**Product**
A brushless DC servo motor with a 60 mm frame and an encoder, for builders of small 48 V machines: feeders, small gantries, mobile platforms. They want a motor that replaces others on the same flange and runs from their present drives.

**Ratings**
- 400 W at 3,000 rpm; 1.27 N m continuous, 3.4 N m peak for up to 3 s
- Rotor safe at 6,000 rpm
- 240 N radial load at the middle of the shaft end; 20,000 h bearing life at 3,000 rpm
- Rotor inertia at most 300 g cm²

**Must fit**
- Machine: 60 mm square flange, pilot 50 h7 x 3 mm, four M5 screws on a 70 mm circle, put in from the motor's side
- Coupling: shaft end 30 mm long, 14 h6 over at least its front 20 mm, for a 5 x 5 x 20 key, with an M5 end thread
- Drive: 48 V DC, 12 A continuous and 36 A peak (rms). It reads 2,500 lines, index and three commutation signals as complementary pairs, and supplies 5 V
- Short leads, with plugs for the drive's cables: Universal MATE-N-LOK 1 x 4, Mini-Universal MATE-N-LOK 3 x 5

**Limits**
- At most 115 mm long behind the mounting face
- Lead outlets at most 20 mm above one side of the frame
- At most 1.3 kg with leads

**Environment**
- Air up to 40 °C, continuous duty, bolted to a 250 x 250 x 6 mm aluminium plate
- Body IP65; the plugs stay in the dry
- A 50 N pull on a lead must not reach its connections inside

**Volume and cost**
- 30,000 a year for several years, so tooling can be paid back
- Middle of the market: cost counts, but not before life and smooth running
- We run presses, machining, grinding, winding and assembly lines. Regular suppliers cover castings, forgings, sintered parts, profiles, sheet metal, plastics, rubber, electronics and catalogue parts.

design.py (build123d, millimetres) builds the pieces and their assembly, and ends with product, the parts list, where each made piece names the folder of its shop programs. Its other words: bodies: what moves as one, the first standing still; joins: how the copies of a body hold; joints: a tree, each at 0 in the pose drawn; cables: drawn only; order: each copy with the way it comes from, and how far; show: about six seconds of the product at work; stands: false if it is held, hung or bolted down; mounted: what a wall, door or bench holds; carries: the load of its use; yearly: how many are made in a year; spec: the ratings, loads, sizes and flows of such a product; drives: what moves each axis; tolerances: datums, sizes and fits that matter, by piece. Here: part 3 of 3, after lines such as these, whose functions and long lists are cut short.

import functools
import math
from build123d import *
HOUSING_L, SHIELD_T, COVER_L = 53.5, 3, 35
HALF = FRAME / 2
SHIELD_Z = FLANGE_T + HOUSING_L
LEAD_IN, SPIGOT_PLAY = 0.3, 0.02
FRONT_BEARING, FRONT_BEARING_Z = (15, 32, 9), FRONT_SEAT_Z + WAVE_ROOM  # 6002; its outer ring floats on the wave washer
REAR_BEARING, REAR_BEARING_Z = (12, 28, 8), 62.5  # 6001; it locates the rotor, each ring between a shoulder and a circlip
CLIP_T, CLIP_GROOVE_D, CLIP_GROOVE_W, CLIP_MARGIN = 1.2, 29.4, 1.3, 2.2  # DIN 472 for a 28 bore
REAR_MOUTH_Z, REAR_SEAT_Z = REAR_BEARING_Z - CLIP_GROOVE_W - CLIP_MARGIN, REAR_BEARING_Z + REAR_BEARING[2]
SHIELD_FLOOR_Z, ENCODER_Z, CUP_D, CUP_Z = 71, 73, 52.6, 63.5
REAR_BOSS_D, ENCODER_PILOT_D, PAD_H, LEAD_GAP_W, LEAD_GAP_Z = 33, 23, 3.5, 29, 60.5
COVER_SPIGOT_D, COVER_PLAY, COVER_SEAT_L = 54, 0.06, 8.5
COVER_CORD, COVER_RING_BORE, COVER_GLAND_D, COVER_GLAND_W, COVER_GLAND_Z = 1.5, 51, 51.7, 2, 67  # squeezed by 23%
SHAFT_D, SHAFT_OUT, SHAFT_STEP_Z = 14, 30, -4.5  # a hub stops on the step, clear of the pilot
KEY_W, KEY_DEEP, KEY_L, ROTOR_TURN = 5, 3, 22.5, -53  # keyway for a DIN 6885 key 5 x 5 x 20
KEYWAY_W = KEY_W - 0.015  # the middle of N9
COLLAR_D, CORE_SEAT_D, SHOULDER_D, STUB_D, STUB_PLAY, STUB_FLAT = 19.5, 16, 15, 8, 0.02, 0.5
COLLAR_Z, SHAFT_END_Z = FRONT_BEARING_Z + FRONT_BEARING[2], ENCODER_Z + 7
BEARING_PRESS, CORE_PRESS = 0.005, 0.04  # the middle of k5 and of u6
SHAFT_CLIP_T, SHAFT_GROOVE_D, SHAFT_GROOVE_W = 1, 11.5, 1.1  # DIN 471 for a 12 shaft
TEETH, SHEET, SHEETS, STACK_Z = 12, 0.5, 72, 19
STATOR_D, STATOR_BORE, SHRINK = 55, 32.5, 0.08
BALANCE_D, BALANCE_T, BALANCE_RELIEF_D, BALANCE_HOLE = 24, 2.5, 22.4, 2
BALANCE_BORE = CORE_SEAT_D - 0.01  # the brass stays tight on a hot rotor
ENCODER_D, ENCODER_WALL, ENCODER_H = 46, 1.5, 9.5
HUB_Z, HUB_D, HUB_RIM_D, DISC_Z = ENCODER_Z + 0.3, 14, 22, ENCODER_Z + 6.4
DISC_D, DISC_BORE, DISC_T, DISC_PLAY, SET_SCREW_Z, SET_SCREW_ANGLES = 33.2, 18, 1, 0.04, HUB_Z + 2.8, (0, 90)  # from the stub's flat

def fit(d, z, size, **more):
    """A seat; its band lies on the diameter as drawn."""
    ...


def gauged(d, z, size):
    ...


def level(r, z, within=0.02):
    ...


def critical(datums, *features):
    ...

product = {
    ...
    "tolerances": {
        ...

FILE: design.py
        "Rear shield": critical([(HALF - 1, 0, 0), (STATOR_D / 2, 0, -1)], fit(STATOR_D - SPIGOT_PLAY, -1, "h6"), fit(REAR_BEARING[1], 4, "H6", ra=0.8),
                                fit(ENCODER_PILOT_D, ENCODER_Z - SHIELD_Z - 1, "H7"), level(REAR_BEARING[1] / 2 - 1, REAR_SEAT_Z - SHIELD_Z),
                                gauged(CLIP_GROOVE_D, REAR_BEARING_Z - SHIELD_Z - CLIP_GROOVE_W / 2, "H12"),
                                level(CLIP_GROOVE_D / 2 - 0.3, REAR_BEARING_Z - SHIELD_Z - CLIP_GROOVE_W, 0.03),
                                fit(COVER_SPIGOT_D - COVER_PLAY, SHIELD_T + 1, "h7"), fit(COVER_GLAND_D, COVER_GLAND_Z - SHIELD_Z + COVER_GLAND_W / 2, "h9"),
                                level(ENCODER_D / 2 - 5, ENCODER_Z - SHIELD_Z, 0.05)),
        "Encoder cover": critical([(HALF - 1, 0, 0), (COVER_SPIGOT_D / 2, 0, 4)], fit(COVER_SPIGOT_D, 4, "H8", ra=1.6)),
        "Shaft": critical([(COLLAR_D / 2 - 1, 0, COLLAR_Z), (FRONT_BEARING[0] / 2, 0, COLLAR_Z - 5)], fit(SHAFT_D, SHAFT_STEP_Z - 2, "h6"),
                          fit(FRONT_BEARING[0] + BEARING_PRESS, COLLAR_Z - 5, "js5", ra=0.4),  # 15 k5: 15.001 to 15.009
                          fit(CORE_SEAT_D + CORE_PRESS, STACK_Z + 5, [-0.007, 0.004]),  # 16 u6: 16.033 to 16.044
                          fit(REAR_BEARING[0] + BEARING_PRESS, REAR_BEARING_Z + 5, "js5", ra=0.8),  # 12 k5: 12.001 to 12.009
                          fit(STUB_D - STUB_PLAY, SET_SCREW_Z, "js6"), level(SHOULDER_D / 2 - 1, REAR_BEARING_Z), level(STUB_D / 2 + 1, HUB_Z, 0.05),
                          gauged(SHAFT_GROOVE_D, REAR_SEAT_Z + SHAFT_GROOVE_W / 2, "h11"), level(SHAFT_GROOVE_D / 2 + 0.1, REAR_SEAT_Z + SHAFT_GROOVE_W, 0.03),
                          {"at": [SHAFT_D / 2 - 2, 0, KEY_L - SHAFT_OUT], "size": "JS9"},  # keyway 5 N9: 4.970 to 5.000
                          *[{"at": [SHAFT_D / 2 - 2, side * KEYWAY_W / 2, -SHAFT_OUT / 2], "place": 0.015} for side in (1, -1)]),
        "Balance ring": critical([(BALANCE_D / 2 - 0.25, 0, BALANCE_T), (BALANCE_BORE / 2, 0, 0.7)], gauged(BALANCE_BORE, 0.7, "H7")),
        "Encoder hub": critical([(HUB_D / 2 - 1, 0, 0), (-STUB_D / 2, 0, 1)], gauged(STUB_D, DISC_Z - HUB_Z, "H7"),
                                fit(DISC_BORE - DISC_PLAY, DISC_Z - HUB_Z + 0.3, "h7"), level(HUB_RIM_D / 2 - 1, DISC_Z - HUB_Z, 0.05)),
    },
    "stands": False,
    "mounted": ["Front flange-1"],
    "spec": {
        "grams": 1150, "volts": 48, "watts": 400, "ip": 65, "rpm": 3000,
        "mates": [["Front flange-1", "PCD 70"], ["Shaft-1", "M5"]],
        "loads": [{"on": "Shaft-1", "newtons": 240, "way": [0, 0, -1], "at": [0, -SHAFT_OUT / 2, HALF]}, {"joint": "shaft", "newton_metres": 3.4}],
    },
}
